**Background**

We supply motorized linear stage modules to builders of inspection machines, microscopes and optical benches. They bolt a stage into their own machine, run it from their own drive cabinet and expect it to work for years without attention. They need a low, covered single-axis stage with 100 mm of travel, delivered with its motor. Expected sales are 300 a year. It is a middle-priced product: buyers pay for precision, but they compare offers.

**Goals**

- Speed 100 mm/s.
- Payload 25 kg when level, with its centre of mass anywhere over the table. Some customers mount the stage on its side or upright, with 10 kg.
- Short pushes of up to 1,300 N along the travel.
- Position readout in steps of 0.2 µm or finer; repeatability ±3 µm.
- Life 2,500 km.
- At full speed with 25 kg, a run past the end of travel must do no damage. A broken limit wire must stop the stage.

**Constraints**

- Width at most 110 mm and length at most 420 mm, both with the motor but without leads. Table top at most 45 mm above the mounting face. Mass at most 3.2 kg.
- Motor: the 48 V, 200 W, 3,000 rpm servo that customers' drives already run. It has a 60 mm square flange, a 50 mm pilot, four M4 screws on a 70 mm circle, an 11 × 30 mm shaft and a 5,000-line encoder.
- The stage bolts to plates with M6 holes on a 25 mm grid, and its table offers M6 holes on that grid, so that two stages can be stacked crosswise. The mounting screws must be reachable without dismantling the stage.
- Clean indoor rooms. Dust and dropped small parts must stay out of the mechanism over the whole travel.

## Design

Coordinates: y runs toward the motor, x across and z up from the mounting face.

## What the loads come to

- **25 kg over a table corner.** With guide blocks 57 mm apart along the travel and 70 mm across, the worst block carries 250/4 + 250·50/(2·57) + 250·50/(2·70) ≈ 260 N.
- **Upright.** 10 kg plus about 0.6 kg of moving parts is a lasting 104 N on the screw.
- **Push.** 1,300 N at the middle of the table top acts 25 mm above the screw and 10 mm beside it. Each block takes a further 1,300·25/(2·57) ≈ 285 N up or down and 1,300·10/(2·57) ≈ 115 N sideways.
- **Runaway.** Rotor, screw and load at full speed hold about 1.1 J, most of it in the rotor.

## Turning 200 W into 1,300 N

| Drive | At the brief's limits | Verdict |
|---|---|---|
| Belt on a 12 mm pulley | 1,300 N × 6 mm = 7.8 N·m; one count is 37.7 mm/20,000 = 1.9 µm | too weak, too coarse |
| Ball screw, 5 mm lead | one count is 0.25 µm | too coarse |
| Ball screw, 1 mm lead | 100 mm/s needs 6,000 rpm | too slow |
| Ball screw, 2 mm lead | 3,000 rpm; one count is 0.1 µm | chosen |

At 90% efficiency, 1,300 N takes 1,300·0.002/(2π·0.9) = 0.46 N·m. The motor can peak at 1.9 N·m, so the drive must limit it, for now to 0.46.

The screw is a ground 8 × 2 with a preloaded nut rated 2.4 kN dynamic and 4.1 kN static. Static safety at the peak is 4.1/1.3, a little over 3.1. Taken as a plain 6 mm core, 176 mm long, it buckles at 20.2·EI/L² ≈ 8.5 kN.

## A 60 mm motor on a low stage

If the motor stays above the mounting face, the screw lies at least 30 mm up. From the screw axis to the table top I need 25 mm, so the table would stand at 55 mm. A motor folded alongside on a belt breaks the 110 mm width.

I therefore put the screw at z = 14 and let the in-line motor hang 16 mm below the mounting face. The stage must sit at a bench's edge or on a riser. The screw is then only 0.5 mm below the rails' raceways, so its thrust hardly tips the carriage.

The motor's bolts fall above and below the body's rear wall, so a separate motor plate carries them.

## Past the mounting screws

The M6 screws lie at x = ±25, on a 50 mm square for stacking and 100 mm apart along y for a bench. Their heads sink to z = 9, below the rail seats at 10. Two 12.5 mm holes through table and carriage reach them when the table is jogged to ±25 and ±50 mm. Left open, they would let small parts fall into the mechanism, so a polyurethane plug closes each, 0.2 mm below the table top. It grips a 14 mm seat and stands on the step beneath; an M4 screw turned into it draws it out.

The nut hangs in a T-shaped bracket, whose 18 mm stem passes these heads with 1 mm to spare. The screw is offset 10 mm to the left. A central one would leave 11.5 mm of channel beside the stem, too little for the 13.5 mm limit board.

## Holding screw and carriage true

- **Fixed end, at the motor.** A double-row 60° bearing, 6 × 19 × 12, static rating 6.1 kN, safety 4.7. Its outside reaches down to the channel floor, so its block has a 3 mm belly in a sump. A ring nut clamps the outer ring; a spacer and locknut clamp the inner one.
- **Tail end.** A 6 × 13 × 5 bearing floats in its plate, so the screw can grow.
- **Nut.** Two ground shims set its height. Two dowels carry the thrust into cross slots, which let the bracket settle sideways on the screw. Each dowel bears on 3.4 mm of slot between the chamfers, with 650/(3·3.4) = 64 MPa.
- **Guides.** Two 9 mm profile rails with two long blocks each. For 2,500 km at 260 N a block needs 260·∛50 ≈ 960 N dynamic; catalogues give about 2.5 kN. Both rails bear on shoulders cut in one pass, and a keel under the carriage locates the right-hand blocks.
- **Coupling.** A double-disc type, 25 × 31, for 2 N·m. It clears the sump floor by 0.5 mm.

## Covers, limits and end stops

A flat bellows at each end slides on ledges in the side walls, under a rim. Shut, it is about 10 mm long in a room of 17 at full travel.

A steel flag passes three slotted sensors on a fixed board, so no wire moves. The limit outputs conduct while clear, so a broken wire reads as a limit. They trip at ±51 mm. Braking takes 1.1/(0.46·π) ≈ 0.8 mm, and polyurethane pads wait at ±52.5. At an estimated 280 N/mm they absorb 1.1 J in 2.8 mm; metal meets at 3.5 mm.

The motor's power and encoder leads run straight to the cabinet. The limit wires end in a push-pull socket on the rear wall.

## Pieces for 300 a year

This volume does not pay for dies or moulds, so the metal pieces are milled, turned or laser-cut.

| Piece | Material | Process and what it asks |
|---|---|---|
| Base | 6061-T6 | milled; roughed first, rail seats finished after the block has sprung |
| Table, carriage, bracket, bearing block, tail plate, motor plate | 6061-T6 | milled, anodised; mating faces and bores in one set-up |
| Rim | 5052-H32 | laser-cut, countersunk |
| Retainer, spacer, locknut | C45 | turned, bearing faces ground |
| Nut shims | 430 stainless | laser-cut, ground to measure |
| Bellows strips, flag, socket plate | 304 stainless | laser-cut; flag bent once |
| Bellows | coated fabric | cut flat, folds set hot |
| Bumpers | polyurethane | cut from strip |
| Access plugs | polyurethane | turned from rod |
| Limit board | FR4 | etched, reflowed |

Motor, screw, guides, bearings, coupling, sensors and connectors are bought.

## Assembly and service

1. Once the base has its dowels and rear pad, the rails go in, held against their shoulders by a sprung spreader, then the limit board.
2. Screw, nut, bracket and both supports are built on the bench and lowered in. A long driver reaches the tail screws through two holes in the rear wall, later covered by the motor and socket plates.
3. Coupling, motor plate and motor follow. A plugged hole in the left wall reaches the motor's clamp screw, so the motor can be changed with the stage closed.
4. The shims are ground to the measured gap and the carriage is lowered on. The bracket is tightened at the motor end, where the screw centres the nut.
5. Bellows, rim, table and the two access plugs close it. The plugs come out while the stage is bolted down. For greasing, the table and the two strips beneath it come off.

## Against the brief

| Target | Result |
|---|---|
| Travel 100 mm, speed 100 mm/s | met: ±50 mm; 3,000 rpm × 2 mm |
| 25 kg level | met: 260 N on the worst block, which may carry 2,500/∛50 ≈ 680 N for the whole life, preload included |
| 10 kg on its side or upright | met on its side: with the load's centre 200 mm above the table, 104/4 + 104·50/(2·57) + 104·225/(2·70) ≈ 240 N on the worst block; missed upright, where it is driven, but not held without power |
| 1,300 N pushes | missed by the drag: 0.46 N·m gives 1,300 N by calculation on a level stage, with nothing left for the drag of bearings and wipers; the drive's limit must rise by that drag, once measured, and upright by the load's weight, before the push is tested |
| Readout 0.2 µm | met: 0.1 µm |
| Repeatability ±3 µm | to be tested |
| Life 2,500 km | to be tested, above all the bellows over 12.5 million full cycles; the nut has (2,400/104)³ × 2 km ≈ 25,000 km by calculation, before preload and pushes; 2,500 km allows a mean of 2,400/∛1,250 ≈ 220 N, so the maker's preload and the distance buyers push must be worked in |
| Years without attention | not shown: greasing opens the stage, so its interval must be worked out from the makers' data |
| Runaway without damage | missed if the motor still pushes; coasting, to be tested, with the pads' stiffness |
| Broken limit wire stops the stage | met, with the drive set to stop on an open input |
| Width 110, length 420, table 45 mm | met without a brake at a plate's edge: 100, 377, 39; on a riser, at least 16.5 mm high, the table top stands 55.5 mm above the plate and misses, so buyers must be asked whether they can offer an edge |
| Mass 3.2 kg | estimated 2.8 kg without a brake; to be weighed, also with one |
| M6 grid, screws reachable | met, at a plate's edge or on a riser |
| Dust and dropped parts kept out | to be tested; at the two access holes the plugs are drawn 0.08 mm wider than their seats, and a tolerance that keeps them wider must still be set |
| Middle price | not costed; pieces, bought units and assembly must be priced before release |

Trade-offs, all of which I accept but the missing brake, the soft pads and the screw's warming:

- **No brake.** Upright customers need the braked motor, or the load may run down when power goes. Every stage sold for upright use must therefore carry a motor with a power-off brake, for which 43 mm and an estimated 0.4 kg remain; whether it keeps within both, above all the mass, must still be checked. The model that follows still lacks this brake, the new pads and the higher torque limit: the brake holds up release for upright use, the other two any release.
- **Thrust is not lasting.** At a steady 850 N the nut lasts only (2,400/850)³ × 2 ≈ 45 km.
- **No linear scale.** Each degree by which the screw warms alone shifts the far end of travel by about 1.6 µm (140 mm × 11.5 µm/m). Four degrees exceed the whole ±3 µm band, so the warming must be measured; if it comes to that, the drive must correct for it or a scale be added.
- **Driving into a stop.** If the motor still pushes with 1,300 N, the pad gives its full 3.5 mm and metal takes the rest. That is 1.1 + 1.3·3.5 ≈ 5.7 J on a level stage, and 1.1 + 1.5·3.5 ≈ 6.4 J on the way down upright, with the raised limit and the load's weight, against the ½·0.28·3.5² ≈ 1.7 J a pad holds, so harder pads must be worked out that stop the carriage short of metal, within the nut's 4.1 kN; even an evenly stiff pad comes to 2·6.4/3.5 ≈ 3.7 kN, so the peak force must be measured.
- **Motor height.** The motor plate stands 5.5 mm above the table top, so a payload that overhangs the table by 37 mm at that end meets it at full travel.
- **Thin floor.** Only 1 mm of base remains under the coupling.

design.py (build123d, millimetres) builds the pieces and their assembly, and ends with product, the parts list, where each made piece names the folder of its shop programs. Its other words: bodies: what moves as one, the first standing still; joins: how the copies of a body hold; joints: a tree, each at 0 in the pose drawn; stops: copies that meet at the end of a range; couples: gears, screws, belts and cables; cables: drawn only; order: each copy with the way it comes from, and how far; show: about six seconds of the product at work; stands: false if it is held, hung or bolted down; mounted: what a wall, door or bench holds; slings: cloth or cord fast to two bodies; carries: the load of its use; yearly: how many are made in a year; spec: the ratings, loads, sizes and flows of such a product; aside: pushed off its place meanwhile; drives: what moves each axis; tools: tool points with their payload; unit: two parts of one bought reducer or screw. Part 1 of 2:

FILE: design.py
"""Ball-screw linear stage, 100 mm travel. y runs along the body toward the motor; heights are measured from the mounting face."""

from math import copysign, cos, pi, radians, sin, tan

from build123d import *


def grid(xs, ys):
    return [(x, y) for x in xs for y in ys]


def both(value, about=0):
    return (about - value, about + value)


# Screws and pins
PITCH = {2: 0.4, 2.5: 0.45, 3: 0.5, 4: 0.7, 6: 1}
TAP_DRILL = {2: 1.6, 2.5: 2.05, 3: 2.5, 4: 3.3, 6: 5}
CLEARANCE = {2: 2.4, 2.5: 2.9, 3: 3.4, 4: 4.5, 6: 6.6}
COUNTERBORE = {3: 6, 4: 8, 6: 11}
CAP_HEAD = {2.5: (4.5, 2), 3: (5.5, 2.5), 4: (7, 3)}  # ISO 4762: head diameter, key
BUTTON_HEAD = {2.5: (4.7, 1.4, 1.5), 3: (5.7, 1.65, 2), 4: (7.6, 2.2, 2.5)}  # ISO 7380: head diameter, height, key
SUNK_HEAD = {2: (4.48, 1.3), 2.5: (5.6, 1.5), 4: (8.96, 2.5)}  # ISO 10642: head diameter, key
DOWEL_D, DOWEL_L, DOWEL_PRESS, DOWEL_SLIP = 3, 10, 2.98, 3.03  # ISO 2338: tight in one piece, sliding in the other
DOWEL_DRILL, REAMER_ROOM = 2.8, 0.6
LEAD_IN, EDGE_BREAK = 0.4, 0.3

# Axis
TRAVEL, OVERTRAVEL, TABLE = 100, 2.5, 100
STOP = TRAVEL / 2 + OVERTRAVEL  # the carriage meets a bumper
CRUSH = 3.5  # the bumper gives this much, then metal takes the thrust
MID_Y = 125  # the table's centre at mid-travel
AXIS_X, AXIS_Z = -10, 14  # motor and ball screw
LEAD = 2

# Base: a trough that steps inward from the bellows ledge to the screw channel
WIDTH, LENGTH, HEIGHT, CORNER = 100, 262, 36, 1
RIM_T = 1.5
BASE_H = HEIGHT - RIM_T
FRONT_WALL, REAR_WALL = 8, 242  # their inner faces
LEDGE_W, LEDGE_Z, LEDGE_R = 96, 27.5, 2.25
TROUGH_W, TROUGH_Z, TROUGH_R = 92, 11.5, 4.5
SEAT_Z = 10  # the rail seats
CHANNEL_W, FLOOR_Z = 41, 4.5
BAY_W, BAY_Y = 61, 184  # behind the mounting holes the channel widens for the bearing block and the wires
SUMP_W, SUMP_Y, SUMP_Z = 20, 186, 1  # under the bearing block and the coupling
POST_X, POST_Y = (3.5, 21), MID_Y + TABLE / 2 + STOP + CRUSH  # the rear end stop
MOUNT_X, MOUNT_SEAT_Z, MOUNT_LEAD_IN = 25, 3, 0.5  # ISO 4762 M6 heads sink below the rail seats, beside the nut's path
MOUNT_HOLES = grid(both(MOUNT_X), both(25, MID_Y) + both(50, MID_Y))  # 50 square to stack, 100 long on a bench
PASSAGE_D, PASSAGE_DEPTH = 26, 25  # the coupling passes with its screws
KEY_HOLE_DEPTH, KEY_PLUG_THREAD = 35, 11.5  # through the left wall to the motor's clamp screw, plugged flush
DRIVER_HOLE_D = 5  # through the rear wall to the tail screws; the motor plate and the socket plate cover them
FACE_HOLES, FACE_THREAD = grid((-38.5, 17, 38.5), [30.5]), 4  # M2.5 in the front face, for a guard or a cable bracket

# Rim
OPENING_W, OPENING_L, OPENING_R = 90, 224, 2.5
RIM_SCREW_EDGE = 3.2
RIM_HOLE_D, RIM_THREAD = 3.6, 5.5
RIM_SCREWS = grid(both(WIDTH / 2 - RIM_SCREW_EDGE), (RIM_SCREW_EDGE, LENGTH - RIM_SCREW_EDGE))

# Guides: size 9 miniature rails with long blocks (MGN9H)
RAIL_X, RAIL_W, RAIL_H, RAIL_L = 35, 9, 6.5, 210
RAIL_PITCH, RAIL_HOLES, RAIL_SINK, RAIL_THREAD = 20, 11, 3.5, 5.8
RACE_Z, RACE_R, GUIDE_PLAY, END_CAP_STEP = 4.5, 0.9, 0.03, 0.3
RAIL_YS = [RAIL_PITCH * (k - (RAIL_HOLES - 1) / 2) for k in range(RAIL_HOLES)]
RAIL_SCREWS = grid(both(RAIL_X), [MID_Y + y for y in RAIL_YS])
SEAT_X = both(RAIL_X + RAIL_W / 2)  # a shoulder for each rail, both cut in one pass
GUIDE_W, GUIDE_L, GUIDE_BODY_L, GUIDE_H, GUIDE_GAP = 20, 39.9, 29.9, 10, 2
GUIDE_THREAD = 3  # as sold: the screws engage 2.7, in hardened steel
GUIDE_HOLES = grid(both(7.5), both(8))
GUIDES = grid(both(RAIL_X), both(28.5))
GUIDE_SCREWS = [(x + u, y + v) for x, y in GUIDES for u, v in GUIDE_HOLES]

# Table
TABLE_Z, TABLE_EDGE = 39, 2
SKIRT_L, SKIRT_T = 99, 4.5  # at its ends it reaches down into the opening, over the bellows strips
TABLE_T, TABLE_BOSS = 9, 87.5
TABLE_GRID = 25
TABLE_M6 = grid(both(1.5 * TABLE_GRID), both(1.5 * TABLE_GRID)) + grid(both(TABLE_GRID), both(TABLE_GRID)) + grid([0], (-TABLE_GRID, 0, TABLE_GRID))
TABLE_M4 = grid(both(20.5), both(20.5))
TABLE_SCREWS, TABLE_SINK = grid(both(38), (-TABLE_GRID, 0, TABLE_GRID)), 4.5
ACCESS_HOLES, ACCESS_D = grid(both(MOUNT_X), [0]), 12.5
ACCESS_SEAT_D, ACCESS_SINK = 14, 6  # a soft plug stands on the step, just below the table top
ACCESS_PLUG_D, ACCESS_PLUG_L, ACCESS_PULL = ACCESS_SEAT_D + 0.08, ACCESS_SINK - 0.2, (3, 4.5)  # an M4 screw turned into the blind hole draws it out
TABLE_DOWELS, TABLE_DOWEL_DEPTH, TABLE_DOWEL_OUT = [(-36, -10), (36, 10)], 5, 4

# Carriage
CARRIAGE_W, CARRIAGE_Z = 91, SEAT_Z + GUIDE_H
CARRIAGE_T = TABLE_Z - TABLE_T - CARRIAGE_Z
FLAP_Z = 32.5  # the bellows' flaps are clamped at this height, on the end ribs and in the end walls
RIB_W, RIB_T, RIB_H = 88, 6, FLAP_Z - CARRIAGE_Z - CARRIAGE_T
KEEL_X, KEEL_H = (4.5, RAIL_X - GUIDE_W / 2), 2.5  # its flank is the datum for the right-hand blocks, and its ends meet the bumpers
INNER_GUIDE_SCREWS = [(x, y) for x, y in GUIDE_SCREWS if abs(x) < RAIL_X]
OUTER_GUIDE_SCREWS, HEAD_SLOT_W = [(x, y) for x, y in GUIDE_SCREWS if abs(x) > RAIL_X], 6.2  # their seats open to the sides
CARRIAGE_GRIP, POCKET_R = 5.3, 3.5  # metal under the M3 heads
TUNNEL_W, TUNNEL_H, TUNNEL_Y = 27, 7.7, 7  # passes over the bearing block and the coupling
RECESS_DEPTH, RECESS_PLAY = 3.5, 0.5  # for the nut and the bracket's tongue
DOWEL_SLOT_L, DOWEL_SLOT_DEPTH = 3.6, 5  # the bracket's dowels carry the thrust, and let it settle sideways on the screw

# Ball screw 8 x 2 with a flangeless nut on an M14 x 1 nose (Ca 2.4 kN, C0a 4.1 kN)
SCREW_D, JOURNAL_D, COLLAR_D, COLLAR_L, DRIVE_END_D = 8, 6, 9.5, 4, 5
SCREW_START, TAIL_SHOULDER, FIXED_SHOULDER, DRIVE_SHOULDER, SCREW_END = 10, 17.5, 194, 218, 230
LOCK_PITCH, LOCK_THREAD_L, RELIEF_D, RELIEF_L = 0.75, 6.5, 4.9, 1.5
NUT_D, NUT_L, NOSE_D, NOSE_PITCH, NOSE_L, SPANNER_HOLE = 16, 20, 14, 1, 8, (2.5, 2)
CLIP_GROOVE_D, CLIP_D, CLIP_T = 4, 9, 0.7  # DIN 6799
TAIL_BEARING_D, TAIL_BEARING_W, TAIL_SPLIT = 13, 5, 8.2
PAIR_D, PAIR_W, PAIR_SPLIT = 19, 12, 12  # screw support bearing ZKLN0619: two rows at 60 degrees (Ca 4.9 kN, C0a 6.1 kN)

# Nut bracket: a T whose stem runs in the channel, on two shims that are ground to bring the nut to the screw's height
BRACKET_Y, BRACKET_L, BRACKET_W = -44, 22, 28  # its front face, from the table's centre
STEM, TONGUE_W, NOSE_THREAD = 18, 14, NOSE_L + 2.5 * NOSE_PITCH
SHIM_W, SHIM_T, SHIM_DOWEL_D = 6, 1, 3.2
BRACKET_TOP, BRACKET_EAR_T = CARRIAGE_Z - SHIM_T - AXIS_Z, 7.5
BRACKET_HOLE_X, BRACKET_HOLE_YS, BRACKET_DOWEL_OUT = 11, both(7), 4
BRACKET_HOLES = grid(both(BRACKET_HOLE_X), [BRACKET_L / 2 + y for y in BRACKET_HOLE_YS])
BRACKET_PINS = grid(both(BRACKET_HOLE_X), [BRACKET_L / 2])
BRACKET_SCREWS, BRACKET_DOWELS = ([(AXIS_X + x, BRACKET_Y + y) for x, y in holes] for holes in (BRACKET_HOLES, BRACKET_PINS))

# Bearing block, retainer, spacer and locknut
FOOT = FLOOR_Z - AXIS_Z
BLOCK_W, BLOCK_TOP, BLOCK_L, BLOCK_LIP_D, BLOCK_LIP_L = 25, 13, 20, 16, 3.5
BELLY_W, BELLY_H, BELLY_ANGLE, BELLY_R = 17, 3, 30, 5.25  # under the bearing, down in the sump
PAIR_END = FIXED_SHOULDER + PAIR_W
BLOCK_Y, PAIR_DEPTH = FIXED_SHOULDER - BLOCK_LIP_L, BLOCK_L - BLOCK_LIP_L
EAR_W, EAR_T, EAR_SINK, EAR_X = 40, 7, 3, 16
EAR_HOLES, EAR_DOWELS = grid(both(EAR_X), both(6, BLOCK_L / 2)), grid(both(EAR_X), [BLOCK_L / 2])
BLOCK_SCREWS, BLOCK_DOWELS = ([(AXIS_X + x, BLOCK_Y + y) for x, y in holes] for holes in (EAR_HOLES, EAR_DOWELS))
BLOCK_DOWEL_Z = 0.5
RETAINER_D, RETAINER_PITCH, RETAINER_T, RETAINER_EDGE = 21, 1, 5, 0.6  # a ring nut, tightened on the outer ring to 8 N m
RETAINER_SLOT_W, RETAINER_SLOT_DEPTH = 3, 1.2
RETAINER_THREAD = PAIR_DEPTH - PAIR_W + 0.5  # it still seats on a bearing that is 0.25 under its width
RETAINER_CORE = RETAINER_THREAD + 1.5 * RETAINER_PITCH
SPACER_L, SPACER_BORE = 5, JOURNAL_D + 0.04
LOCKNUT_D, LOCKNUT_L, LOCKNUT_FLATS = 14, 6.5, 12
SET_SCREW_L, SET_TIP_D, SET_TIP_L = 4, 2, 0.8  # its brass tip spares the thread

# Tail plate: its foot is a key in the channel, its rear face the front end stop
TAIL_W, TAIL_T, TAIL_BODY_W, TAIL_KEY_W = 76, 8.2, 60, CHANNEL_W - 0.06
TAIL_L = MID_Y - STOP - CRUSH - TABLE / 2 - FRONT_WALL
TAIL_ARM_Z = TROUGH_Z + 0.5
TAIL_TOP, TAIL_BORE = LEDGE_Z - 0.2, TAIL_BEARING_D + 0.02
TAIL_CHAMFER = TROUGH_R  # spans the channel's round corners, so that the plate seats on the front wall
TAIL_SCREWS = grid(both(33.5), [25])  # their ends lie just under the front face

# Bumpers of 280 N/mm: rotor, screw and 25 kg coasting at full speed (1.1 J) stop in 2.8, with 790 N
BUMPER_W, BUMPER_H, BUMPER_L = 10, 8, 10
BUMPER_X, BUMPER_Z = sum(POST_X) / 2, CARRIAGE_Z - KEEL_H
BUMPER_DEPTH, BUMPER_SEAT_W = BUMPER_L - CRUSH, BUMPER_W + 2 * LEDGE_R  # the seat is open above, with room to bulge

# Motor plate: the face for a 60 mm servo flange, pilot 50 h7, four M4 on a 70 circle
PLATE, PLATE_T, PLATE_CORNER = 61, 7, 5
PILOT_D, PILOT_L, PILOT_DEPTH, PILOT_BORE = 50, 3, 3.2, 50.02
BOLT_OFFSET = 70 / 2 * cos(radians(45))
MOTOR_BOLTS = grid(both(BOLT_OFFSET), both(BOLT_OFFSET))
PLATE_SCREWS, PLATE_THREAD = grid(both(17), both(8.5)), 7.3
PLATE_DOWELS, PLATE_DOWEL_OUT = grid(both(19), [0]), 3.5

# Motor: y from its flange face, x and z from its axis
MOTOR_Y = LENGTH + PLATE_T
MOTOR, MOTOR_L, FLANGE_T, FLANGE_CORNER, STATOR_END = 60, 108, 6, 4.5, 77
FLUTE_AT, FLUTE_R, FLUTE_EDGE = 19.5, 5.25, 1.5
COVER_STEP, COVER_STEP_R = (24.5, 12), 3.5
NOTCH_X, NOTCH_W, NOTCH_L, NOTCH_DEPTH = 16.5, 8, 2.5, 2
POWER_PAD, POWER_OUTLET = (35, 19, 9, 32), (45.5, 16, 11, 27)  # out to x, height, from y, to y
ENCODER_OUTLET, OUTLET_CHAMFER = (42, 17, 85, 107), 2
OUTLET_NOTCH = (36, 4, 96)  # screw reliefs: beyond this x, z and y
POWER_X, POWER_D, ENCODER_X, ENCODER_D = 39, 7, 37.5, 5
POWER_CROSS_Y, POWER_END, POWER_BEND, ENCODER_END_Y = 326.5, (71.5, 353), (16, 11), 423
CORE_D, CORE_L, CORE_OFFSET = 1.4, 9, 1.8  # the power lead's four cores, out of their jacket
SHAFT_D, SHAFT_L, SHAFT_IN, ROTOR_D, ROTOR_SPAN, AIR_GAP = 11, 30, 95, 26, (18, 62), 0.5  # the shaft of a 200 W servo of this frame
RATED_TORQUE, PEAK_TORQUE, MOTOR_RPM, EFFICIENCY = 0.3, 0.46, 3000, 0.9  # N m, as the drive limits them: at the peak the nut's static safety is 3.1, the bearing's 4.7

# Double-disc coupling
COUPLING_D, COUPLING_L, HUB_L, DISC_GAP, DISC_D, SLIT = 25, 31, 11, 1.5, 23, 0.8
COUPLING_Y = SCREW_END - HUB_L
CLAMP_X, CLAMP_SEAT, CLAMP_SINK_D = -8.5, 2.5, 4.8
CLAMP_YS = (HUB_L / 2, COUPLING_L - HUB_L / 2)
HUBS = [Location((0, y, 0), (0, turn, 0)) for y, turn in zip(CLAMP_YS, (0, -90))]  # the screw's hub is clamped from above, the motor's from the left
KEY_HOLE_AT = (COUPLING_Y + CLAMP_YS[1], AXIS_Z + CLAMP_X)

# Bellows: each end is a level flap under a strip that is screwed down from above
STRIP_L, STRIP_W, STRIP_T, STRIP_R, STRIP_THREAD = 84, 6, 1.5, 1, 5
STRIP_INNER, STRIP_OUTER = 17, 29
WALL_XS, RIB_XS = (0, *both(STRIP_OUTER)), (*both(STRIP_INNER), *both(STRIP_OUTER))
STRIP_XS = sorted({*WALL_XS, *RIB_XS})
WALL_STRIP_YS, RIB_STRIP_YS = (FRONT_WALL - STRIP_W / 2, REAR_WALL + STRIP_W / 2), both((TABLE - STRIP_W) / 2)
WALL_STRIP_SCREWS, RIB_STRIP_SCREWS = grid(WALL_XS, WALL_STRIP_YS), grid(RIB_XS, RIB_STRIP_YS)
FLAP_SEAT_W, FLAP_SEAT_L = 89, STRIP_W + 0.5
BELLOWS_L = MID_Y - TABLE / 2 - FRONT_WALL
PLEATS = 11
BELLOWS_W, FABRIC_T, FOLD_R = 95, 0.15, 0.15  # folded shut it is 10 long, in 17 at full travel and 11 at the metal stop
VALLEY_Z, CREST_Z = 27.6, 34.2  # where the flanks' lines cross; shut, it is 6.7 high in the 7 between ledge and rim
FOLD_START, FLAP_NECK = 0.3, 1  # from the clamp to the first fold, and to the full width
FOLD_MID = FOLD_R + FABRIC_T / 2
FOLD_STEP = (BELLOWS_L - 2 * FOLD_START) / (2 * PLEATS)
FLAP_MID = FLAP_Z + FABRIC_T / 2
ZIGZAG = [(-STRIP_W, FLAP_MID), (FOLD_START, FLAP_MID),
          *[(FOLD_START + k * FOLD_STEP, VALLEY_Z if k % 2 else CREST_Z) for k in range(1, 2 * PLEATS)],
          (BELLOWS_L - FOLD_START, FLAP_MID), (BELLOWS_L + STRIP_W, FLAP_MID)]
STRIP_Z = FLAP_Z + FABRIC_T

# Flag, limit board and its wiring
FLAG_X, FLAG_Y, FLAG_L, FLAG_T, FLAG_DROP, FLAG_FOOT, FLAG_R, FLAG_THREAD = 10.5, -30, 16, 0.8, 6.2, 10.5, 0.8, 6
FLAG_HOLES = grid([6], both(4.5))
FLAG_SCREWS = [(FLAG_X + x, FLAG_Y + y) for x, y in FLAG_HOLES]
TRIP = TRAVEL / 2 + 1
BOARD_X, BOARD_Y, BOARD_Z, BOARD_W, BOARD_L, BOARD_T, BOARD_R = 5.5, 28, 8, 13.5, 153, 1.6, 1
BOARD_HOLES, BOARD_HOLE_D, BOSS_W, BOSS_THREAD = grid([10], (20, 87, 135)), 2.7, 6, 5.2
BOARD_SCREWS = [(BOARD_X + x, BOARD_Y + y) for x, y in BOARD_HOLES]
SENSORS = [(FLAG_X - BOARD_X, MID_Y + FLAG_Y + y - BOARD_Y) for y in (-TRIP - FLAG_L / 2, FLAG_L / 2, TRIP + FLAG_L / 2)]  # front limit, home, rear limit
SENSOR, SENSOR_SLOT = (5, 4, 4), (2, 2.8)
HEADER, HEADER_AT = (9.5, 4.1, 4.25), (BOARD_W / 2, BOARD_L - 3.5)  # JST GH, 5 pins, side entry
PLUG, PLUG_IN, PLUG_KEY, PLUG_GRIP = (7.5, 5.7, 2.8), 3.2, (3, 0.4), 0.06
SOCKET_AT, SOCKET_D, SOCKET_PITCH, SOCKET_FLATS, SOCKET_L = (41, 18), 9, 0.6, 8.2, 10  # push-pull panel socket, size 0B
SOCKET_NUT, PANEL_PLAY, SOCKET_HOLE_D = (11, 2), 0.1, 13.5  # the nut across its flats and thick; it lies in the wall's hole
PANEL_X, PANEL_H, PANEL_T, PANEL_R = (-11, 7), 28, 1.5, 2  # the socket plate, from the socket's axis
PANEL_HOLES, PANEL_THREAD = grid([0], both(10.5)), 5.2
SOCKET_FLANGE, SOCKET_MOUTH, SOCKET_TAIL = (10, 1.2), (7, 7), (6, 4)  # diameter, length
WIRE_CORE_D, BUNDLE_R, PLUG_PITCH = 1, 0.9, 1.25
WIRE_D, WIRE_CLIP_AT, WIRE_CLIP_REACH, WIRE_CLIP_W, WIRE_CLIP_T = 3, (19.5, 212), 6, 6.5, 0.8
WIRE_RISE, WIRE_RISE_Y = (27, 235, 12), 229  # behind the rail's end the wires climb to the socket

UP = (Align.CENTER, Align.CENTER, Align.MIN)
DOWN = (Align.CENTER, Align.CENTER, Align.MAX)
REARWARD = (Align.CENTER, Align.MIN, Align.CENTER)
STANDING = (Align.CENTER, Align.MIN, Align.MIN)


def top(z, places, dx=0, dy=0):
    """Places (x, y) on a face that looks up."""
    return [Location((x + dx, y + dy, z)) for x, y in places]


def under(z, places, dx=0, dy=0):
    """Places (x, y) on a face that looks down."""
    return [Location((x + dx, y + dy, z), (180, 0, 0)) for x, y in places]


def front(y, places, dx=0, dz=0):
    """Places (x, z) on a face that looks away from the motor."""
    return [Location((x + dx, y, z + dz), (90, 0, 0)) for x, z in places]


def rear(y, places, dx=0, dz=0):
    """Places (x, z) on a face that looks toward the motor."""
    return [Location((x + dx, y, z + dz), (-90, 0, 0)) for x, z in places]


def left(x, places):
    """Places (y, z) on a face that looks to the left."""
    return [Location((x, y, z), (0, -90, 0)) for y, z in places]


def section(y):
    """A sketch plane (x, z) across the axis; a negative extrusion runs toward the motor."""
    return Plane.XZ.offset(-y)


def hole(d, depth, lead_in=0):
    Cylinder(d / 2, depth, align=DOWN, mode=Mode.SUBTRACT)
    if lead_in:
        Cone(d / 2, d / 2 + lead_in, lead_in, align=DOWN, mode=Mode.SUBTRACT)


def drilled_depth(size, thread):
    return thread + 3 * PITCH[size]


def blind_thread(size, depth):
    hole(size, depth)
    hole(TAP_DRILL[size], drilled_depth(size, depth))


def reamed(d, depth):
    hole(d, depth, EDGE_BREAK)
    hole(DOWEL_DRILL, depth + REAMER_ROOM)


def counterbored(size, sink, depth):
    hole(CLEARANCE[size], depth)
    hole(COUNTERBORE[size], sink)


def countersunk(size, d, depth):
    hole(d, depth, lead_in=(SUNK_HEAD[size][0] - d) / 2)


def hex_socket(z, key, depth):
    with BuildSketch(Plane.XY.offset(z)) as socket:
        RegularPolygon(key / 2, 6, major_radius=False)
    extrude(socket.sketch, -depth, mode=Mode.SUBTRACT)


def pocket(xs, ys, radius, z, amount):
    with BuildSketch(Plane.XY.offset(z)) as outline, Locations((xs[0], ys[0])):
        RectangleRounded(xs[1] - xs[0], ys[1] - ys[0], radius, align=Align.MIN)
    extrude(outline.sketch, amount, mode=Mode.SUBTRACT)


def round_the_post(xs, start):
    """One level of the trough as pockets (x to x, y to y): up to the stop post, and on to the rear wall at each side of it."""
    ends = (POST_Y - 2.5 * TROUGH_R, REAR_WALL)
    return [(xs, (start, POST_Y)), ((xs[0], POST_X[0]), ends), ((POST_X[1], xs[1]), ends)]


def round_the_bosses():
    """The channel's floor as pockets: one along it, and one between each two of the board's bosses."""
    edge = BOARD_SCREWS[0][0] - BOSS_W / 2
    ends = [FRONT_WALL, *[y for _, centre in BOARD_SCREWS for y in both(BOSS_W / 2, centre)], BAY_Y + TROUGH_R]
    return [((-CHANNEL_W / 2, edge), (ends[0], ends[-1])), *[((edge - 2 * TROUGH_R, CHANNEL_W / 2), span) for span in zip(ends[::2], ends[1::2])]]


TROUGH_LEVELS = [
    (TROUGH_Z, round_the_post(both(TROUGH_W / 2), FRONT_WALL)),
    (SEAT_Z, round_the_post(SEAT_X, FRONT_WALL)),
    (BOARD_Z, [(both(CHANNEL_W / 2), (FRONT_WALL, BAY_Y + TROUGH_R))]),
    (FLOOR_Z, round_the_bosses() + round_the_post(both(BAY_W / 2), BAY_Y)),
    (SUMP_Z, [(both(SUMP_W / 2, AXIS_X), (SUMP_Y, REAR_WALL))]),
]
FLAP_SEATS = [(both(FLAP_SEAT_W / 2), ys) for ys in ((FRONT_WALL - FLAP_SEAT_L, FRONT_WALL + LEDGE_R), (REAR_WALL - LEDGE_R, REAR_WALL + FLAP_SEAT_L))]
POST_SEAT = (both(BUMPER_SEAT_W / 2, BUMPER_X), (POST_Y - LEDGE_R, POST_Y + BUMPER_DEPTH))


def make_base():
    with BuildPart() as base:
        Box(WIDTH, LENGTH, BASE_H, align=STANDING)
        chamfer(base.edges().filter_by(Axis.Z), CORNER)
        pocket(both(LEDGE_W / 2), (FRONT_WALL, REAR_WALL), LEDGE_R, LEDGE_Z, BASE_H)
        for z, pockets in TROUGH_LEVELS:
            for spans in pockets:
                pocket(*spans, TROUGH_R, z, BASE_H)
        for spans in FLAP_SEATS:
            pocket(*spans, LEDGE_R, FLAP_Z, BASE_H)
        pocket(*POST_SEAT, LEDGE_R, BUMPER_Z, BASE_H)
        with Locations(top(BOARD_Z, BOARD_SCREWS)):
            blind_thread(2.5, BOSS_THREAD)
        with Locations(top(SEAT_Z, RAIL_SCREWS)):
            blind_thread(3, RAIL_THREAD)
        with Locations(top(SEAT_Z, MOUNT_HOLES)):
            hole(COUNTERBORE[6], SEAT_Z - MOUNT_SEAT_Z, LEAD_IN)
        with Locations(top(MOUNT_SEAT_Z, MOUNT_HOLES)):
            hole(CLEARANCE[6], MOUNT_SEAT_Z, MOUNT_LEAD_IN)
        with Locations(top(FLOOR_Z, [*BLOCK_SCREWS, WIRE_CLIP_AT])):
            hole(3, FLOOR_Z)
        with Locations(top(FLOOR_Z, BLOCK_DOWELS)):
            hole(DOWEL_PRESS, FLOOR_Z, EDGE_BREAK)
        with Locations(top(BASE_H, RIM_SCREWS)):
            blind_thread(2.5, RIM_THREAD)
        with Locations(top(FLAP_Z, WALL_STRIP_SCREWS)):
            blind_thread(2, STRIP_THREAD)
        with Locations(left(-WIDTH / 2, [KEY_HOLE_AT])):
            countersunk(4, 4, KEY_PLUG_THREAD)
            hole(TAP_DRILL[4], KEY_HOLE_DEPTH)
        with Locations(front(0, TAIL_SCREWS)):
            hole(2.5, FRONT_WALL)
        with Locations(front(0, FACE_HOLES)):
            blind_thread(2.5, FACE_THREAD)
        wall = LENGTH - REAR_WALL
        with Locations(rear(LENGTH, [(AXIS_X, AXIS_Z)])):
            hole(PASSAGE_D, PASSAGE_DEPTH, EDGE_BREAK)
        with Locations(rear(LENGTH, PLATE_SCREWS, AXIS_X, AXIS_Z)):
            blind_thread(4, PLATE_THREAD)
        with Locations(rear(LENGTH, PLATE_DOWELS, AXIS_X, AXIS_Z)):
            reamed(DOWEL_PRESS, DOWEL_L - PLATE_DOWEL_OUT + 1)
        with Locations(rear(LENGTH, TAIL_SCREWS)):
            hole(DRIVER_HOLE_D, wall)
        with Locations(rear(LENGTH, [SOCKET_AT])):
            hole(SOCKET_HOLE_D, wall + TROUGH_R)
        with Locations(rear(LENGTH, PANEL_HOLES, *SOCKET_AT)):
            blind_thread(2.5, PANEL_THREAD)
    return base.part


def make_rim():
    with BuildPart() as rim:
        with BuildSketch() as outline, Locations((0, LENGTH / 2)):
            Rectangle(WIDTH, LENGTH)
            chamfer(outline.vertices(), CORNER)
            RectangleRounded(OPENING_W, OPENING_L, OPENING_R, mode=Mode.SUBTRACT)
        extrude(amount=RIM_T)
        with Locations(top(RIM_T, RIM_SCREWS)):
            countersunk(2.5, RIM_HOLE_D, RIM_T)
    return rim.part


def make_table():
    with BuildPart() as table:
        Box(TABLE, TABLE, TABLE_EDGE, align=DOWN)
        chamfer(table.edges().group_by(Axis.Z)[-1], EDGE_BREAK)
        Box(TABLE_BOSS, SKIRT_L, SKIRT_T, align=DOWN)
        Box(TABLE_BOSS, TABLE_BOSS, TABLE_T, align=DOWN)
        chamfer(table.edges().group_by(Axis.Z)[0], LEAD_IN)
        with Locations(TABLE_M6):
            hole(6, TABLE_T)
        with Locations(TABLE_M4):
            hole(4, TABLE_T)
        with Locations(ACCESS_HOLES):
            hole(ACCESS_D, TABLE_T)
            hole(ACCESS_SEAT_D, ACCESS_SINK, EDGE_BREAK)
        with Locations(TABLE_SCREWS):
            counterbored(4, TABLE_SINK, TABLE_T)
        with Locations(under(-TABLE_T, TABLE_DOWELS)):
            reamed(DOWEL_SLIP, TABLE_DOWEL_DEPTH)
    return table.part


TUNNEL = (both(TUNNEL_W / 2, AXIS_X), (TUNNEL_Y, TABLE / 2 + POCKET_R))
NUT_RECESS = (both(TONGUE_W / 2 + RECESS_PLAY, AXIS_X), (BRACKET_Y - POCKET_R, TUNNEL_Y + POCKET_R))


def make_carriage():
    sink = CARRIAGE_T - CARRIAGE_GRIP
    with BuildPart() as carriage:
        Box(CARRIAGE_W, TABLE, CARRIAGE_T, align=UP)
        with Locations(top(CARRIAGE_T, grid([0], both((TABLE - RIB_T) / 2)))):
            Box(RIB_W, RIB_T, RIB_H, align=UP)
        with Locations((sum(KEEL_X) / 2, 0)):
            Box(KEEL_X[1] - KEEL_X[0], TABLE, KEEL_H, align=DOWN)
        chamfer(carriage.edges().filter_by(Axis.Y).group_by(Axis.Z)[0], EDGE_BREAK)
        pocket(*TUNNEL, POCKET_R, 0, TUNNEL_H)
        pocket(*NUT_RECESS, POCKET_R, 0, RECESS_DEPTH)
        with BuildSketch(), Locations(BRACKET_DOWELS):
            SlotOverall(DOWEL_SLOT_L, DOWEL_SLIP)
        extrude(amount=DOWEL_SLOT_DEPTH, mode=Mode.SUBTRACT)
        chamfer(carriage.edges(Select.LAST).group_by(Axis.Z)[0], EDGE_BREAK)
        with Locations(top(CARRIAGE_T, INNER_GUIDE_SCREWS + BRACKET_SCREWS)):
            counterbored(3, sink, CARRIAGE_T)
        with BuildSketch(Plane.XY.offset(CARRIAGE_T)), Locations([(copysign(CARRIAGE_W / 2, x), y) for x, y in OUTER_GUIDE_SCREWS]):
            SlotCenterToCenter(CARRIAGE_W - 2 * abs(OUTER_GUIDE_SCREWS[0][0]), HEAD_SLOT_W)
        extrude(amount=-sink, mode=Mode.SUBTRACT)
        for places, d, lead_in in ((OUTER_GUIDE_SCREWS, CLEARANCE[3], 0), (ACCESS_HOLES, ACCESS_D, 0), (TABLE_SCREWS, 4, 0), (TABLE_DOWELS, DOWEL_PRESS, EDGE_BREAK)):
            with Locations(top(CARRIAGE_T, places)):
                hole(d, CARRIAGE_T + KEEL_H, lead_in)
        with Locations(under(-KEEL_H, FLAG_SCREWS)):
            blind_thread(2.5, FLAG_THREAD)
        with Locations(top(CARRIAGE_T + RIB_H, RIB_STRIP_SCREWS)):
            blind_thread(2, STRIP_THREAD)
    return carriage.part


def make_nut_bracket():
    with BuildPart() as bracket:
        with BuildSketch(section(0)):
            Rectangle(TONGUE_W, STEM / 2, align=(Align.CENTER, Align.MIN))
            Rectangle(STEM, STEM / 2, align=(Align.CENTER, Align.MAX))
            with Locations((0, BRACKET_TOP)):
                Rectangle(BRACKET_W, BRACKET_EAR_T, align=(Align.CENTER, Align.MAX))
        extrude(amount=-BRACKET_L)
        with Locations(rear(BRACKET_L, [(0, 0)])):
            hole(NOSE_D - NOSE_PITCH, BRACKET_L)
            hole(NOSE_D, NOSE_THREAD)
        with Locations(top(BRACKET_TOP, BRACKET_HOLES)):
            hole(3, BRACKET_EAR_T)
        with Locations(top(BRACKET_TOP, BRACKET_PINS)):
            hole(DOWEL_PRESS, BRACKET_EAR_T, EDGE_BREAK)
    return bracket.part


def make_nut_shim():
    with BuildPart() as shim:
        with BuildSketch():
            RectangleRounded(SHIM_W, BRACKET_L, STRIP_R)
            Circle(SHIM_DOWEL_D / 2, mode=Mode.SUBTRACT)
            with Locations(grid([0], BRACKET_HOLE_YS)):
                Circle(CLEARANCE[3] / 2, mode=Mode.SUBTRACT)
        extrude(amount=SHIM_T)
    return shim.part


BELLY_FLAT = BELLY_W - 2 * BELLY_H / tan(radians(BELLY_ANGLE))


def make_bearing_block():
    with BuildPart() as block:
        with BuildSketch(section(0)) as outline:
            with Locations((0, FOOT)):
                Rectangle(BLOCK_W, BLOCK_TOP - FOOT, align=(Align.CENTER, Align.MIN))
                Rectangle(EAR_W, EAR_T, align=(Align.CENTER, Align.MIN))
            Polygon((BELLY_W / 2, FOOT), (-BELLY_W / 2, FOOT), (-BELLY_FLAT / 2, FOOT - BELLY_H), (BELLY_FLAT / 2, FOOT - BELLY_H), align=None)
            fillet(outline.vertices().group_by(Axis.Y)[1].sort_by(Axis.X)[1:3], BELLY_R)
        extrude(amount=-BLOCK_L)
        with Locations(rear(BLOCK_L, [(0, 0)])):
            hole(BLOCK_LIP_D, BLOCK_L)
            hole(RETAINER_D - RETAINER_PITCH, RETAINER_CORE)
            hole(RETAINER_D, RETAINER_THREAD)
        with Locations(rear(BLOCK_L - RETAINER_CORE, [(0, 0)])):
            hole(PAIR_D, PAIR_DEPTH - RETAINER_CORE, LEAD_IN)
        with Locations(top(FOOT + EAR_T, EAR_HOLES)):
            counterbored(3, EAR_SINK, EAR_T)
        with Locations(under(FOOT, EAR_DOWELS)):
            hole(DOWEL_SLIP, EAR_T, EDGE_BREAK)
    return block.part


def make_retainer():
    with BuildPart() as retainer:
        Cylinder(RETAINER_D / 2, RETAINER_T, align=UP)
        chamfer(retainer.edges().filter_by(GeomType.CIRCLE), RETAINER_EDGE)
        with Locations((0, 0, RETAINER_T)):
            hole(BLOCK_LIP_D, RETAINER_T)
            with PolarLocations(0, 2, angular_range=180):
                Box(2 * RETAINER_D, RETAINER_SLOT_W, RETAINER_SLOT_DEPTH, align=DOWN, mode=Mode.SUBTRACT)
    return retainer.part


def make_spacer():
    with BuildPart() as spacer:
        Cylinder(COLLAR_D / 2, SPACER_L, align=UP)
        with Locations((0, 0, SPACER_L)):
            hole(SPACER_BORE, SPACER_L, EDGE_BREAK)
    return spacer.part


def make_locknut():
    with BuildPart() as locknut:
        Cylinder(LOCKNUT_D / 2, LOCKNUT_L, align=UP)
        chamfer(locknut.edges().filter_by(GeomType.CIRCLE), LEAD_IN)
        Box(LOCKNUT_FLATS, LOCKNUT_D, LOCKNUT_L, align=UP, mode=Mode.INTERSECT)
        with Locations((0, 0, LOCKNUT_L)):
            hole(JOURNAL_D, LOCKNUT_L)
        with Locations(front(-LOCKNUT_D / 2, [(0, LOCKNUT_L / 2)])):
            hole(3, LOCKNUT_D / 2)
    return locknut.part


def make_tail_plate():
    with BuildPart() as plate:
        with Locations((0, 0, FLOOR_Z)):
            Box(TAIL_KEY_W, TAIL_L, TAIL_ARM_Z - FLOOR_Z, align=STANDING)
        chamfer(plate.edges().filter_by(Axis.Z).group_by(Axis.Y)[0], TAIL_CHAMFER)
        with Locations((0, 0, TAIL_ARM_Z)):
            Box(TAIL_BODY_W, TAIL_L, TAIL_TOP - TAIL_ARM_Z, align=STANDING)
            Box(TAIL_W, TAIL_T, TAIL_TOP - TAIL_ARM_Z, align=STANDING)
        with Locations(rear(TAIL_L, [(AXIS_X, AXIS_Z)])):
            hole(TAIL_BORE, TAIL_L, LEAD_IN)
        with BuildSketch(section(TAIL_L)), Locations((BUMPER_X, BUMPER_Z)):
            RectangleRounded(BUMPER_SEAT_W, TAIL_TOP, LEDGE_R, align=(Align.CENTER, Align.MIN))
        extrude(amount=BUMPER_DEPTH, mode=Mode.SUBTRACT)
        with Locations(rear(TAIL_T, TAIL_SCREWS)):
            hole(CLEARANCE[2.5], TAIL_T)
    return plate.part


def make_motor_plate():
    with BuildPart() as plate:
        Box(PLATE, PLATE_T, PLATE, align=REARWARD)
        chamfer(plate.edges().filter_by(Axis.Y), PLATE_CORNER)
        with Locations(rear(PLATE_T, [(0, 0)])):
            hole(PILOT_BORE, PILOT_DEPTH, LEAD_IN)
            hole(PASSAGE_D, PLATE_T)
        with Locations(front(0, MOTOR_BOLTS)):
            hole(4, PLATE_T, EDGE_BREAK)
        with Locations(rear(PLATE_T - PILOT_DEPTH, PLATE_SCREWS)):
            countersunk(4, CLEARANCE[4], PLATE_T)
        with Locations(front(0, PLATE_DOWELS)):
            hole(DOWEL_SLIP, PLATE_T, EDGE_BREAK)
    return plate.part


def make_socket_plate():
    with BuildPart() as plate:
        with BuildSketch(), Locations((sum(PANEL_X) / 2, 0)):
            RectangleRounded(PANEL_X[1] - PANEL_X[0], PANEL_H, PANEL_R)
        extrude(amount=PANEL_T)
        with BuildSketch():
            Circle((SOCKET_D + PANEL_PLAY) / 2)
            Rectangle(SOCKET_FLATS + PANEL_PLAY, PANEL_H, mode=Mode.INTERSECT)
            with Locations(PANEL_HOLES):
                Circle(CLEARANCE[2.5] / 2)
        extrude(amount=PANEL_T, mode=Mode.SUBTRACT)
    return plate.part


def make_bumper():
    with BuildPart() as bumper:
        Box(BUMPER_W, BUMPER_H, BUMPER_L, align=UP)
    return bumper.part


def make_access_plug():
    with BuildPart() as plug:
        Cylinder(ACCESS_PLUG_D / 2, ACCESS_PLUG_L, align=DOWN)
        chamfer(plug.edges().group_by(Axis.Z)[0], EDGE_BREAK)
        hole(*ACCESS_PULL)
    return plug.part


def make_bellows_strip():
    with BuildPart() as strip:
        with BuildSketch():
            RectangleRounded(STRIP_L, STRIP_W, STRIP_R)
        extrude(amount=STRIP_T)
        with Locations(top(STRIP_T, grid(STRIP_XS, [0]))):
            countersunk(2, CLEARANCE[2], STRIP_T)
    return strip.part


def make_bellows():
    """One sheet folded to a zigzag, with a narrower flap at each end. It spans from y = 0, the wall's face, to the carriage."""
    with BuildPart() as bellows:
        with BuildSketch(Plane.YZ):
            with BuildLine():
                FilletPolyline(*ZIGZAG, radius=FOLD_MID)
            trace(line_width=FABRIC_T)
        extrude(amount=BELLOWS_W / 2, both=True)
        with Locations(grid(both(STRIP_L), both(BELLOWS_L / 2 - FLAP_NECK + STRIP_W, BELLOWS_L / 2))):
            Box(STRIP_L, 2 * STRIP_W, BASE_H, align=UP, mode=Mode.SUBTRACT)
        with Locations(top(STRIP_Z, grid(STRIP_XS, both((BELLOWS_L + STRIP_W) / 2, BELLOWS_L / 2)))):
            hole(CLEARANCE[2], FABRIC_T)
    return bellows.part


def make_flag():
    with BuildPart() as flag:
        with BuildSketch(section(0)) as angle:
            with Locations((-FLAG_T / 2, 0)):
                Rectangle(FLAG_FOOT + FLAG_T / 2, FLAG_T, align=(Align.MIN, Align.MAX))
                Rectangle(FLAG_T, FLAG_DROP, align=(Align.MIN, Align.MAX))
            fillet(angle.vertices().sort_by_distance((FLAG_T / 2, -FLAG_T, 0))[0], FLAG_R)
            fillet(angle.vertices().sort_by_distance((-FLAG_T / 2, 0, 0))[0], FLAG_R + FLAG_T)
        extrude(amount=FLAG_L / 2, both=True)
        with Locations(FLAG_HOLES):
            hole(CLEARANCE[2.5], FLAG_T)
    return flag.part


def make_limit_board():
    with BuildPart() as board:
        with BuildSketch():
            RectangleRounded(BOARD_W, BOARD_L, BOARD_R, align=Align.MIN)
            with Locations(BOARD_HOLES):
                Circle(BOARD_HOLE_D / 2, mode=Mode.SUBTRACT)
        extrude(amount=BOARD_T)
    return board.part


# Bought units


def make_motor():
    half = MOTOR / 2
    with BuildPart() as motor:
        Box(MOTOR, FLANGE_T, MOTOR, align=REARWARD)
        chamfer(motor.edges().filter_by(Axis.Y), FLANGE_CORNER)
        with Locations([(x, 0, z) for x, z in grid(both(NOTCH_X), both(half))]):
            Box(NOTCH_W, NOTCH_L, 2 * NOTCH_DEPTH, align=REARWARD, mode=Mode.SUBTRACT)
        with Locations(rear(FLANGE_T, MOTOR_BOLTS)):
            hole(CLEARANCE[4], FLANGE_T)
        with Locations(front(0, [(0, 0)])):
            Cylinder(PILOT_D / 2, PILOT_L, align=UP)
        # stator housing and encoder cover, fluted for the flange screws; the cover is cut back beside its outlet
        for start, end, stepped in ((FLANGE_T, STATOR_END, False), (STATOR_END, MOTOR_L, True)):
            with BuildSketch(section(start)) as housing:
                Rectangle(MOTOR, MOTOR)
                with Locations(grid(both(FLUTE_AT + half), both(FLUTE_AT + half))):
                    RectangleRounded(MOTOR, MOTOR, FLUTE_R, mode=Mode.SUBTRACT)
                if stepped:
                    with Locations(grid([COVER_STEP[0] + half], both(COVER_STEP[1] + half))):
                        RectangleRounded(MOTOR, MOTOR, COVER_STEP_R, mode=Mode.SUBTRACT)
                fillet([v for v in housing.vertices() if max(abs(v.X), abs(v.Y)) > half - 0.01], FLUTE_EDGE)
            extrude(amount=start - end)
        for (out, height, start, end), edge in ((POWER_PAD, 1), (POWER_OUTLET, 1), (ENCODER_OUTLET, OUTLET_CHAMFER)):
            with BuildSketch(section(start)) as outlet:
                Rectangle(out, height, align=(Align.MIN, Align.CENTER))
                chamfer(outlet.vertices().group_by(Axis.X)[-1], edge)
            extrude(amount=start - end)
        with BuildSketch(section(OUTLET_NOTCH[2])), Locations(grid([OUTLET_NOTCH[0] + half], both(OUTLET_NOTCH[1] + half))):
            RectangleRounded(MOTOR, MOTOR, OUTLET_CHAMFER)
        extrude(amount=-MOTOR, mode=Mode.SUBTRACT)
        with Locations(front(-PILOT_L, [(0, 0)])):
            hole(SHAFT_D + 0.06, PILOT_L + SHAFT_IN + AIR_GAP)
        with Locations(front(ROTOR_SPAN[0] - AIR_GAP, [(0, 0)])):
            hole(ROTOR_D + 2 * AIR_GAP, ROTOR_SPAN[1] - ROTOR_SPAN[0] + 2 * AIR_GAP)
    return motor.part


def make_motor_rotor():
    with BuildPart() as rotor:
        with Locations((0, 0, -SHAFT_L)):
            Cylinder(SHAFT_D / 2, SHAFT_L + SHAFT_IN, align=UP)
        chamfer(rotor.edges().group_by(Axis.Z)[0], LEAD_IN)
        with Locations((0, 0, ROTOR_SPAN[0])):
            Cylinder(ROTOR_D / 2, ROTOR_SPAN[1] - ROTOR_SPAN[0], align=UP)
    return rotor.part


def make_coupling():
    with BuildPart() as coupling:
        with Locations(rear(0, [(0, 0)])):
            Cylinder(COUPLING_D / 2, COUPLING_L, align=UP)
        chamfer(coupling.edges().filter_by(GeomType.CIRCLE), EDGE_BREAK)
        for y in (HUB_L, COUPLING_L - HUB_L - DISC_GAP):
            with BuildSketch(section(y)):
                Circle(COUPLING_D / 2)
                Circle(DISC_D / 2, mode=Mode.SUBTRACT)
            extrude(amount=-DISC_GAP, mode=Mode.SUBTRACT)
        with Locations(front(0, [(0, 0)])):
            hole(DRIVE_END_D, COUPLING_L, EDGE_BREAK)
        with Locations(rear(COUPLING_L, [(0, 0)])):
            hole(SHAFT_D, COUPLING_L - HUB_L, EDGE_BREAK)
        with Locations(HUBS):
            Box(COUPLING_D, HUB_L, SLIT, align=(Align.MAX, Align.CENTER, Align.CENTER), mode=Mode.SUBTRACT)
            with Locations((CLAMP_X, 0, CLAMP_SEAT)):
                Cylinder(CLAMP_SINK_D / 2, COUPLING_D, align=UP, mode=Mode.SUBTRACT)
                hole(CLEARANCE[2.5], CLAMP_SEAT)
                hole(2.5, COUPLING_D)
    return coupling.part


def make_ball_screw():
    """Along z, with the same stations as the stage's y."""
    thread_start = DRIVE_SHOULDER - LOCK_THREAD_L
    steps = [(JOURNAL_D, SCREW_START), (CLIP_GROOVE_D, TAIL_SHOULDER - TAIL_BEARING_W - CLIP_T - 0.05), (JOURNAL_D, TAIL_SHOULDER - TAIL_BEARING_W), (SCREW_D, TAIL_SHOULDER),
             (COLLAR_D, FIXED_SHOULDER - COLLAR_L), (JOURNAL_D, FIXED_SHOULDER), (RELIEF_D, thread_start - RELIEF_L), (JOURNAL_D, thread_start),
             (DRIVE_END_D, DRIVE_SHOULDER), (0, SCREW_END)]
    with BuildPart() as screw:
        for (d, start), (_, end) in zip(steps, steps[1:]):
            with Locations((0, 0, start)):
                Cylinder(d / 2, end - start, align=UP)
        ends = screw.edges().filter_by(GeomType.CIRCLE).group_by(Axis.Z)
        chamfer(ends[0] + ends[-1], LEAD_IN)
    return screw.part


def make_ball_nut():
    with BuildPart() as nut:
        Cylinder(NUT_D / 2, NUT_L, align=UP)
        Cylinder(NOSE_D / 2, NOSE_L, align=DOWN)
        ends = nut.edges().filter_by(GeomType.CIRCLE).group_by(Axis.Z)
        chamfer(ends[0] + ends[-1], LEAD_IN)
        Hole(SCREW_D / 2 + 0.05)
        with Locations(front(-NUT_D / 2, [(0, NUT_L - 2 * SPANNER_HOLE[0])])):
            hole(*SPANNER_HOLE)
    return nut.part


def make_ring(bore, outside, width):
    with BuildPart() as ring:
        with BuildSketch():
            Circle(outside / 2)
            Circle(bore / 2, mode=Mode.SUBTRACT)
        extrude(amount=width)
    return ring.part


def make_e_clip():
    with BuildPart() as clip:
        with BuildSketch():
            Circle(CLIP_D / 2)
            Circle(CLIP_GROOVE_D / 2, mode=Mode.SUBTRACT)
            Rectangle(CLIP_D, 0.85 * CLIP_GROOVE_D, align=(Align.MIN, Align.CENTER), mode=Mode.SUBTRACT)
        extrude(amount=CLIP_T)
    return clip.part


def rail_section(play=0):
    """The rail with a raceway along each flank."""
    with BuildSketch(section(0)) as profile:
        Rectangle(RAIL_W + 2 * play, RAIL_H + play, align=(Align.CENTER, Align.MIN))
        with Locations(grid(both(RAIL_W / 2), [RACE_Z])):
            Circle(RACE_R - play, mode=Mode.SUBTRACT)
    return profile.sketch


def make_rail():
    with BuildPart() as rail:
        extrude(rail_section(), RAIL_L / 2, both=True)
        with Locations(top(RAIL_H, grid([0], RAIL_YS))):
            counterbored(3, RAIL_SINK, RAIL_H)
    return rail.part


def make_guide_block():
    with BuildPart() as block:
        with Locations((0, 0, GUIDE_GAP)):
            Box(GUIDE_W, GUIDE_BODY_L, GUIDE_H - GUIDE_GAP, align=UP)
            Box(GUIDE_W - 2 * END_CAP_STEP, GUIDE_L, GUIDE_H - GUIDE_GAP - END_CAP_STEP, align=UP)  # ball returns and wipers
        extrude(rail_section(GUIDE_PLAY), GUIDE_L, both=True, mode=Mode.SUBTRACT)
        with Locations(top(GUIDE_H, GUIDE_HOLES)):
            blind_thread(3, GUIDE_THREAD)
    return block.part


def make_photo_sensor():
    with BuildPart() as sensor:
        Box(*SENSOR, align=UP)
        with Locations((0, 0, SENSOR[2])):
            Box(SENSOR_SLOT[0], SENSOR[1], SENSOR_SLOT[1], align=DOWN, mode=Mode.SUBTRACT)
    return sensor.part


def make_plug(width=PLUG[0]):
    with BuildPart() as plug:
        Box(width, *PLUG[1:], align=REARWARD)
        with Locations((0, 0, (PLUG[2] + PLUG_KEY[1]) / 2)):
            Box(PLUG_KEY[0], PLUG[1], PLUG_KEY[1], align=REARWARD)
    return plug.part


def make_header():
    plug = make_plug(PLUG[0] - PLUG_GRIP)
    with BuildPart() as header:
        Box(*HEADER, align=UP)
        with Locations((0, HEADER[1] / 2 - PLUG_IN, HEADER[2] / 2)):
            add(plug, mode=Mode.SUBTRACT)
    return header.part

def make_socket():
    with BuildPart() as socket:
        Cylinder(SOCKET_D / 2, SOCKET_L, align=DOWN)
        Box(SOCKET_FLATS, SOCKET_D, SOCKET_L, align=DOWN, mode=Mode.INTERSECT)
        Cylinder(SOCKET_FLANGE[0] / 2, SOCKET_FLANGE[1], align=UP)
        Cylinder(SOCKET_TAIL[0] / 2, SOCKET_L + SOCKET_TAIL[1], align=DOWN)
        with BuildSketch(Plane.XY.offset(SOCKET_FLANGE[1])):
            Circle(SOCKET_MOUTH[0] / 2)
            with Locations((0, -SOCKET_MOUTH[0] / 2)):
                Rectangle(1, 1)  # keyway
            with PolarLocations(SOCKET_MOUTH[0] / 4, 5):
                Circle(0.35, mode=Mode.SUBTRACT)  # contacts
        extrude(amount=-SOCKET_MOUTH[1], mode=Mode.SUBTRACT)
    return socket.part


def make_socket_nut():
    with BuildPart() as nut:
        with BuildSketch():
            RegularPolygon(SOCKET_NUT[0] / 2, 6, major_radius=False)
            Circle(SOCKET_D / 2, mode=Mode.SUBTRACT)
        extrude(amount=SOCKET_NUT[1])
    return nut.part


def make_wire_clip():
    loop = WIRE_D / 2 + WIRE_CLIP_T
    with BuildPart() as clip:
        with BuildSketch(section(0)):
            with Locations((-WIRE_CLIP_W / 2, 0)):
                Rectangle(WIRE_CLIP_REACH + WIRE_CLIP_W / 2, 2 * WIRE_CLIP_T, align=Align.MIN)
            with Locations((WIRE_CLIP_REACH, loop)):
                Circle(loop)
                Circle(WIRE_D / 2, mode=Mode.SUBTRACT)
        extrude(amount=WIRE_CLIP_W / 2, both=True)
        Hole(CLEARANCE[3] / 2)
    return clip.part


def make_cap_screw(size, length):
    head, key = CAP_HEAD[size]
    with BuildPart() as screw:
        Cylinder(head / 2, size, align=UP)
        Cylinder(size / 2, length, align=DOWN)
        ends = screw.edges().filter_by(GeomType.CIRCLE).group_by(Axis.Z)
        chamfer(ends[0] + ends[-1], size / 10)
        hex_socket(size, key, 0.55 * size)
    return screw.part


def make_button_screw(size, length):
    head, height, key = BUTTON_HEAD[size]
    with BuildPart() as screw:
        with BuildSketch(Plane.XZ):
            with BuildLine():
                Polyline((0.7 * key, height), (0, height), (0, -length), (size / 2, -length), (size / 2, 0), (head / 2, 0), (head / 2, 0.15 * height))
                RadiusArc((0.7 * key, height), (head / 2, 0.15 * height), head / 2)
            make_face()
        revolve(axis=Axis.Z)
        hex_socket(height, key, 0.6 * height)
    return screw.part


def make_sunk_screw(size, length):
    head, key = SUNK_HEAD[size]
    with BuildPart() as screw:
        Cone(size / 2, head / 2, (head - size) / 2, align=DOWN)
        Cylinder(size / 2, length, align=DOWN)
        hex_socket(0, key, 0.44 * size)
    return screw.part


def make_set_screw():
    with BuildPart() as screw:
        Cylinder(3 / 2, SET_SCREW_L - SET_TIP_L, align=DOWN)
        chamfer(screw.edges().group_by(Axis.Z)[0], EDGE_BREAK)
        Cylinder(SET_TIP_D / 2, SET_SCREW_L, align=DOWN)
        hex_socket(0, 1.5, 1.2)
    return screw.part


def make_dowel():
    with BuildPart() as dowel:
        Cylinder(DOWEL_D / 2, DOWEL_L, align=UP)
        chamfer(dowel.edges().filter_by(GeomType.CIRCLE), EDGE_BREAK)
    return dowel.part


def on_axis(y):
    """For a round piece whose z lies along the screw."""
    return rear(y, [(AXIS_X, AXIS_Z)])[0]


RISER = PLATE / 2 - AXIS_Z  # the motor plate hangs this far below the mounting face: the stage is bolted at a bench's edge
BOARD_TOP = BOARD_Z + BOARD_T
PLUG_AT = (BOARD_X + HEADER_AT[0], BOARD_Y + HEADER_AT[1] + HEADER[1] / 2 - PLUG_IN, BOARD_TOP + HEADER[2] / 2)
NUT_Y = MID_Y + BRACKET_Y + BRACKET_L
PANEL_Y = LENGTH + PANEL_T
LOCKNUT_Y = PAIR_END + SPACER_L
ABOVE, BELOW, FRONT, REAR, LEFT, RIGHT = [0, 0, 1], [0, 0, -1], [0, -1, 0], [0, 1, 0], [-1, 0, 0], [1, 0, 0]

if __name__ == "__main__":
    rail, guide, dowel, bumper, sensor = make_rail(), make_guide_block(), make_dowel(), make_bumper(), make_photo_sensor()
    strip, bellows, shim, access_plug = make_bellows_strip(), make_bellows(), make_nut_shim(), make_access_plug()
    m3x8, m3x12, m4x12 = make_cap_screw(3, 8), make_cap_screw(3, 12), make_cap_screw(4, 12)
    tail_screw, clamp_screw = make_cap_screw(2.5, 16), make_cap_screw(2.5, 8)
    board_screw, motor_screw = make_button_screw(2.5, 6), make_button_screw(4, 12)
    strip_screw, rim_screw, plate_screw = make_sunk_screw(2, 6), make_sunk_screw(2.5, 6), make_sunk_screw(4, 10)
    bed = Location((0, 0, RISER))
    assembly = Compound(children=[
        bed * make_base(),  # Base-1
        bed * Location((0, 0, BASE_H)) * make_rim(),  # Rim-1
        *[bed * at * rim_screw for at in top(HEIGHT, RIM_SCREWS)],  # Rim screw
        *[bed * at * rail for at in top(SEAT_Z, grid(both(RAIL_X), [MID_Y]))],  # Rail
        *[bed * at * m3x8 for at in top(SEAT_Z + RAIL_H - RAIL_SINK, RAIL_SCREWS)],  # Rail screw
        *[bed * at * guide for at in top(SEAT_Z, GUIDES, dy=MID_Y)],  # Guide block
        bed * Location((0, MID_Y, CARRIAGE_Z)) * make_carriage(),  # Carriage-1
        *[bed * at * m3x8 for at in top(CARRIAGE_Z + CARRIAGE_GRIP, GUIDE_SCREWS, dy=MID_Y)],  # Guide screw
        bed * Location((0, MID_Y, TABLE_Z)) * make_table(),  # Table-1
        *[bed * at * m4x12 for at in top(TABLE_Z - TABLE_SINK, TABLE_SCREWS, dy=MID_Y)],  # Table screw
        *[bed * at * dowel for at in under(TABLE_Z - TABLE_T + TABLE_DOWEL_OUT, TABLE_DOWELS, dy=MID_Y)],  # Table dowel
        *[bed * at * access_plug for at in top(TABLE_Z - ACCESS_SINK + ACCESS_PLUG_L, ACCESS_HOLES, dy=MID_Y)],  # Access plug
        bed * on_axis(0) * make_ball_screw(),  # Ball screw-1
        bed * on_axis(NUT_Y) * make_ball_nut(),  # Ball nut-1
        bed * Location((AXIS_X, MID_Y + BRACKET_Y, AXIS_Z)) * make_nut_bracket(),  # Nut bracket-1
        *[bed * at * shim for at in top(CARRIAGE_Z - SHIM_T, BRACKET_DOWELS, dy=MID_Y)],  # Nut shim
        *[bed * at * m3x12 for at in top(CARRIAGE_Z + CARRIAGE_GRIP, BRACKET_SCREWS, dy=MID_Y)],  # Bracket screw
        *[bed * at * dowel for at in under(CARRIAGE_Z + BRACKET_DOWEL_OUT, BRACKET_DOWELS, dy=MID_Y)],  # Bracket dowel
        bed * Location((AXIS_X, BLOCK_Y, AXIS_Z)) * make_bearing_block(),  # Bearing block-1
        *[bed * at * m3x8 for at in top(FLOOR_Z + EAR_T - EAR_SINK, BLOCK_SCREWS)],  # Block screw
        *[bed * at * dowel for at in top(BLOCK_DOWEL_Z, BLOCK_DOWELS)],  # Block dowel
        bed * on_axis(FIXED_SHOULDER) * make_ring(JOURNAL_D, PAIR_SPLIT, PAIR_W),  # Fixed bearing inner ring-1
        bed * on_axis(FIXED_SHOULDER) * make_ring(PAIR_SPLIT + 0.1, PAIR_D, PAIR_W),  # Fixed bearing outer ring-1
        bed * on_axis(PAIR_END) * make_retainer(),  # Retainer-1
        bed * on_axis(PAIR_END) * make_spacer(),  # Spacer-1
        bed * on_axis(LOCKNUT_Y) * make_locknut(),  # Locknut-1
        bed * Location((AXIS_X, LOCKNUT_Y + LOCKNUT_L / 2, AXIS_Z + JOURNAL_D / 2 + SET_SCREW_L)) * make_set_screw(),  # Set screw-1
        bed * Location((0, FRONT_WALL, 0)) * make_tail_plate(),  # Tail plate-1
        *[bed * at * tail_screw for at in rear(FRONT_WALL + TAIL_T, TAIL_SCREWS)],  # Tail screw
        bed * on_axis(TAIL_SHOULDER - TAIL_BEARING_W) * make_ring(JOURNAL_D, TAIL_SPLIT, TAIL_BEARING_W),  # Tail bearing inner ring-1
        bed * on_axis(TAIL_SHOULDER - TAIL_BEARING_W) * make_ring(TAIL_SPLIT + 0.1, TAIL_BEARING_D, TAIL_BEARING_W),  # Tail bearing outer ring-1
        bed * on_axis(TAIL_SHOULDER - TAIL_BEARING_W - CLIP_T) * make_e_clip(),  # E-clip-1
        bed * rear(FRONT_WALL + TAIL_L - BUMPER_DEPTH, [(BUMPER_X, BUMPER_Z + BUMPER_H / 2)])[0] * bumper,  # Bumper-1
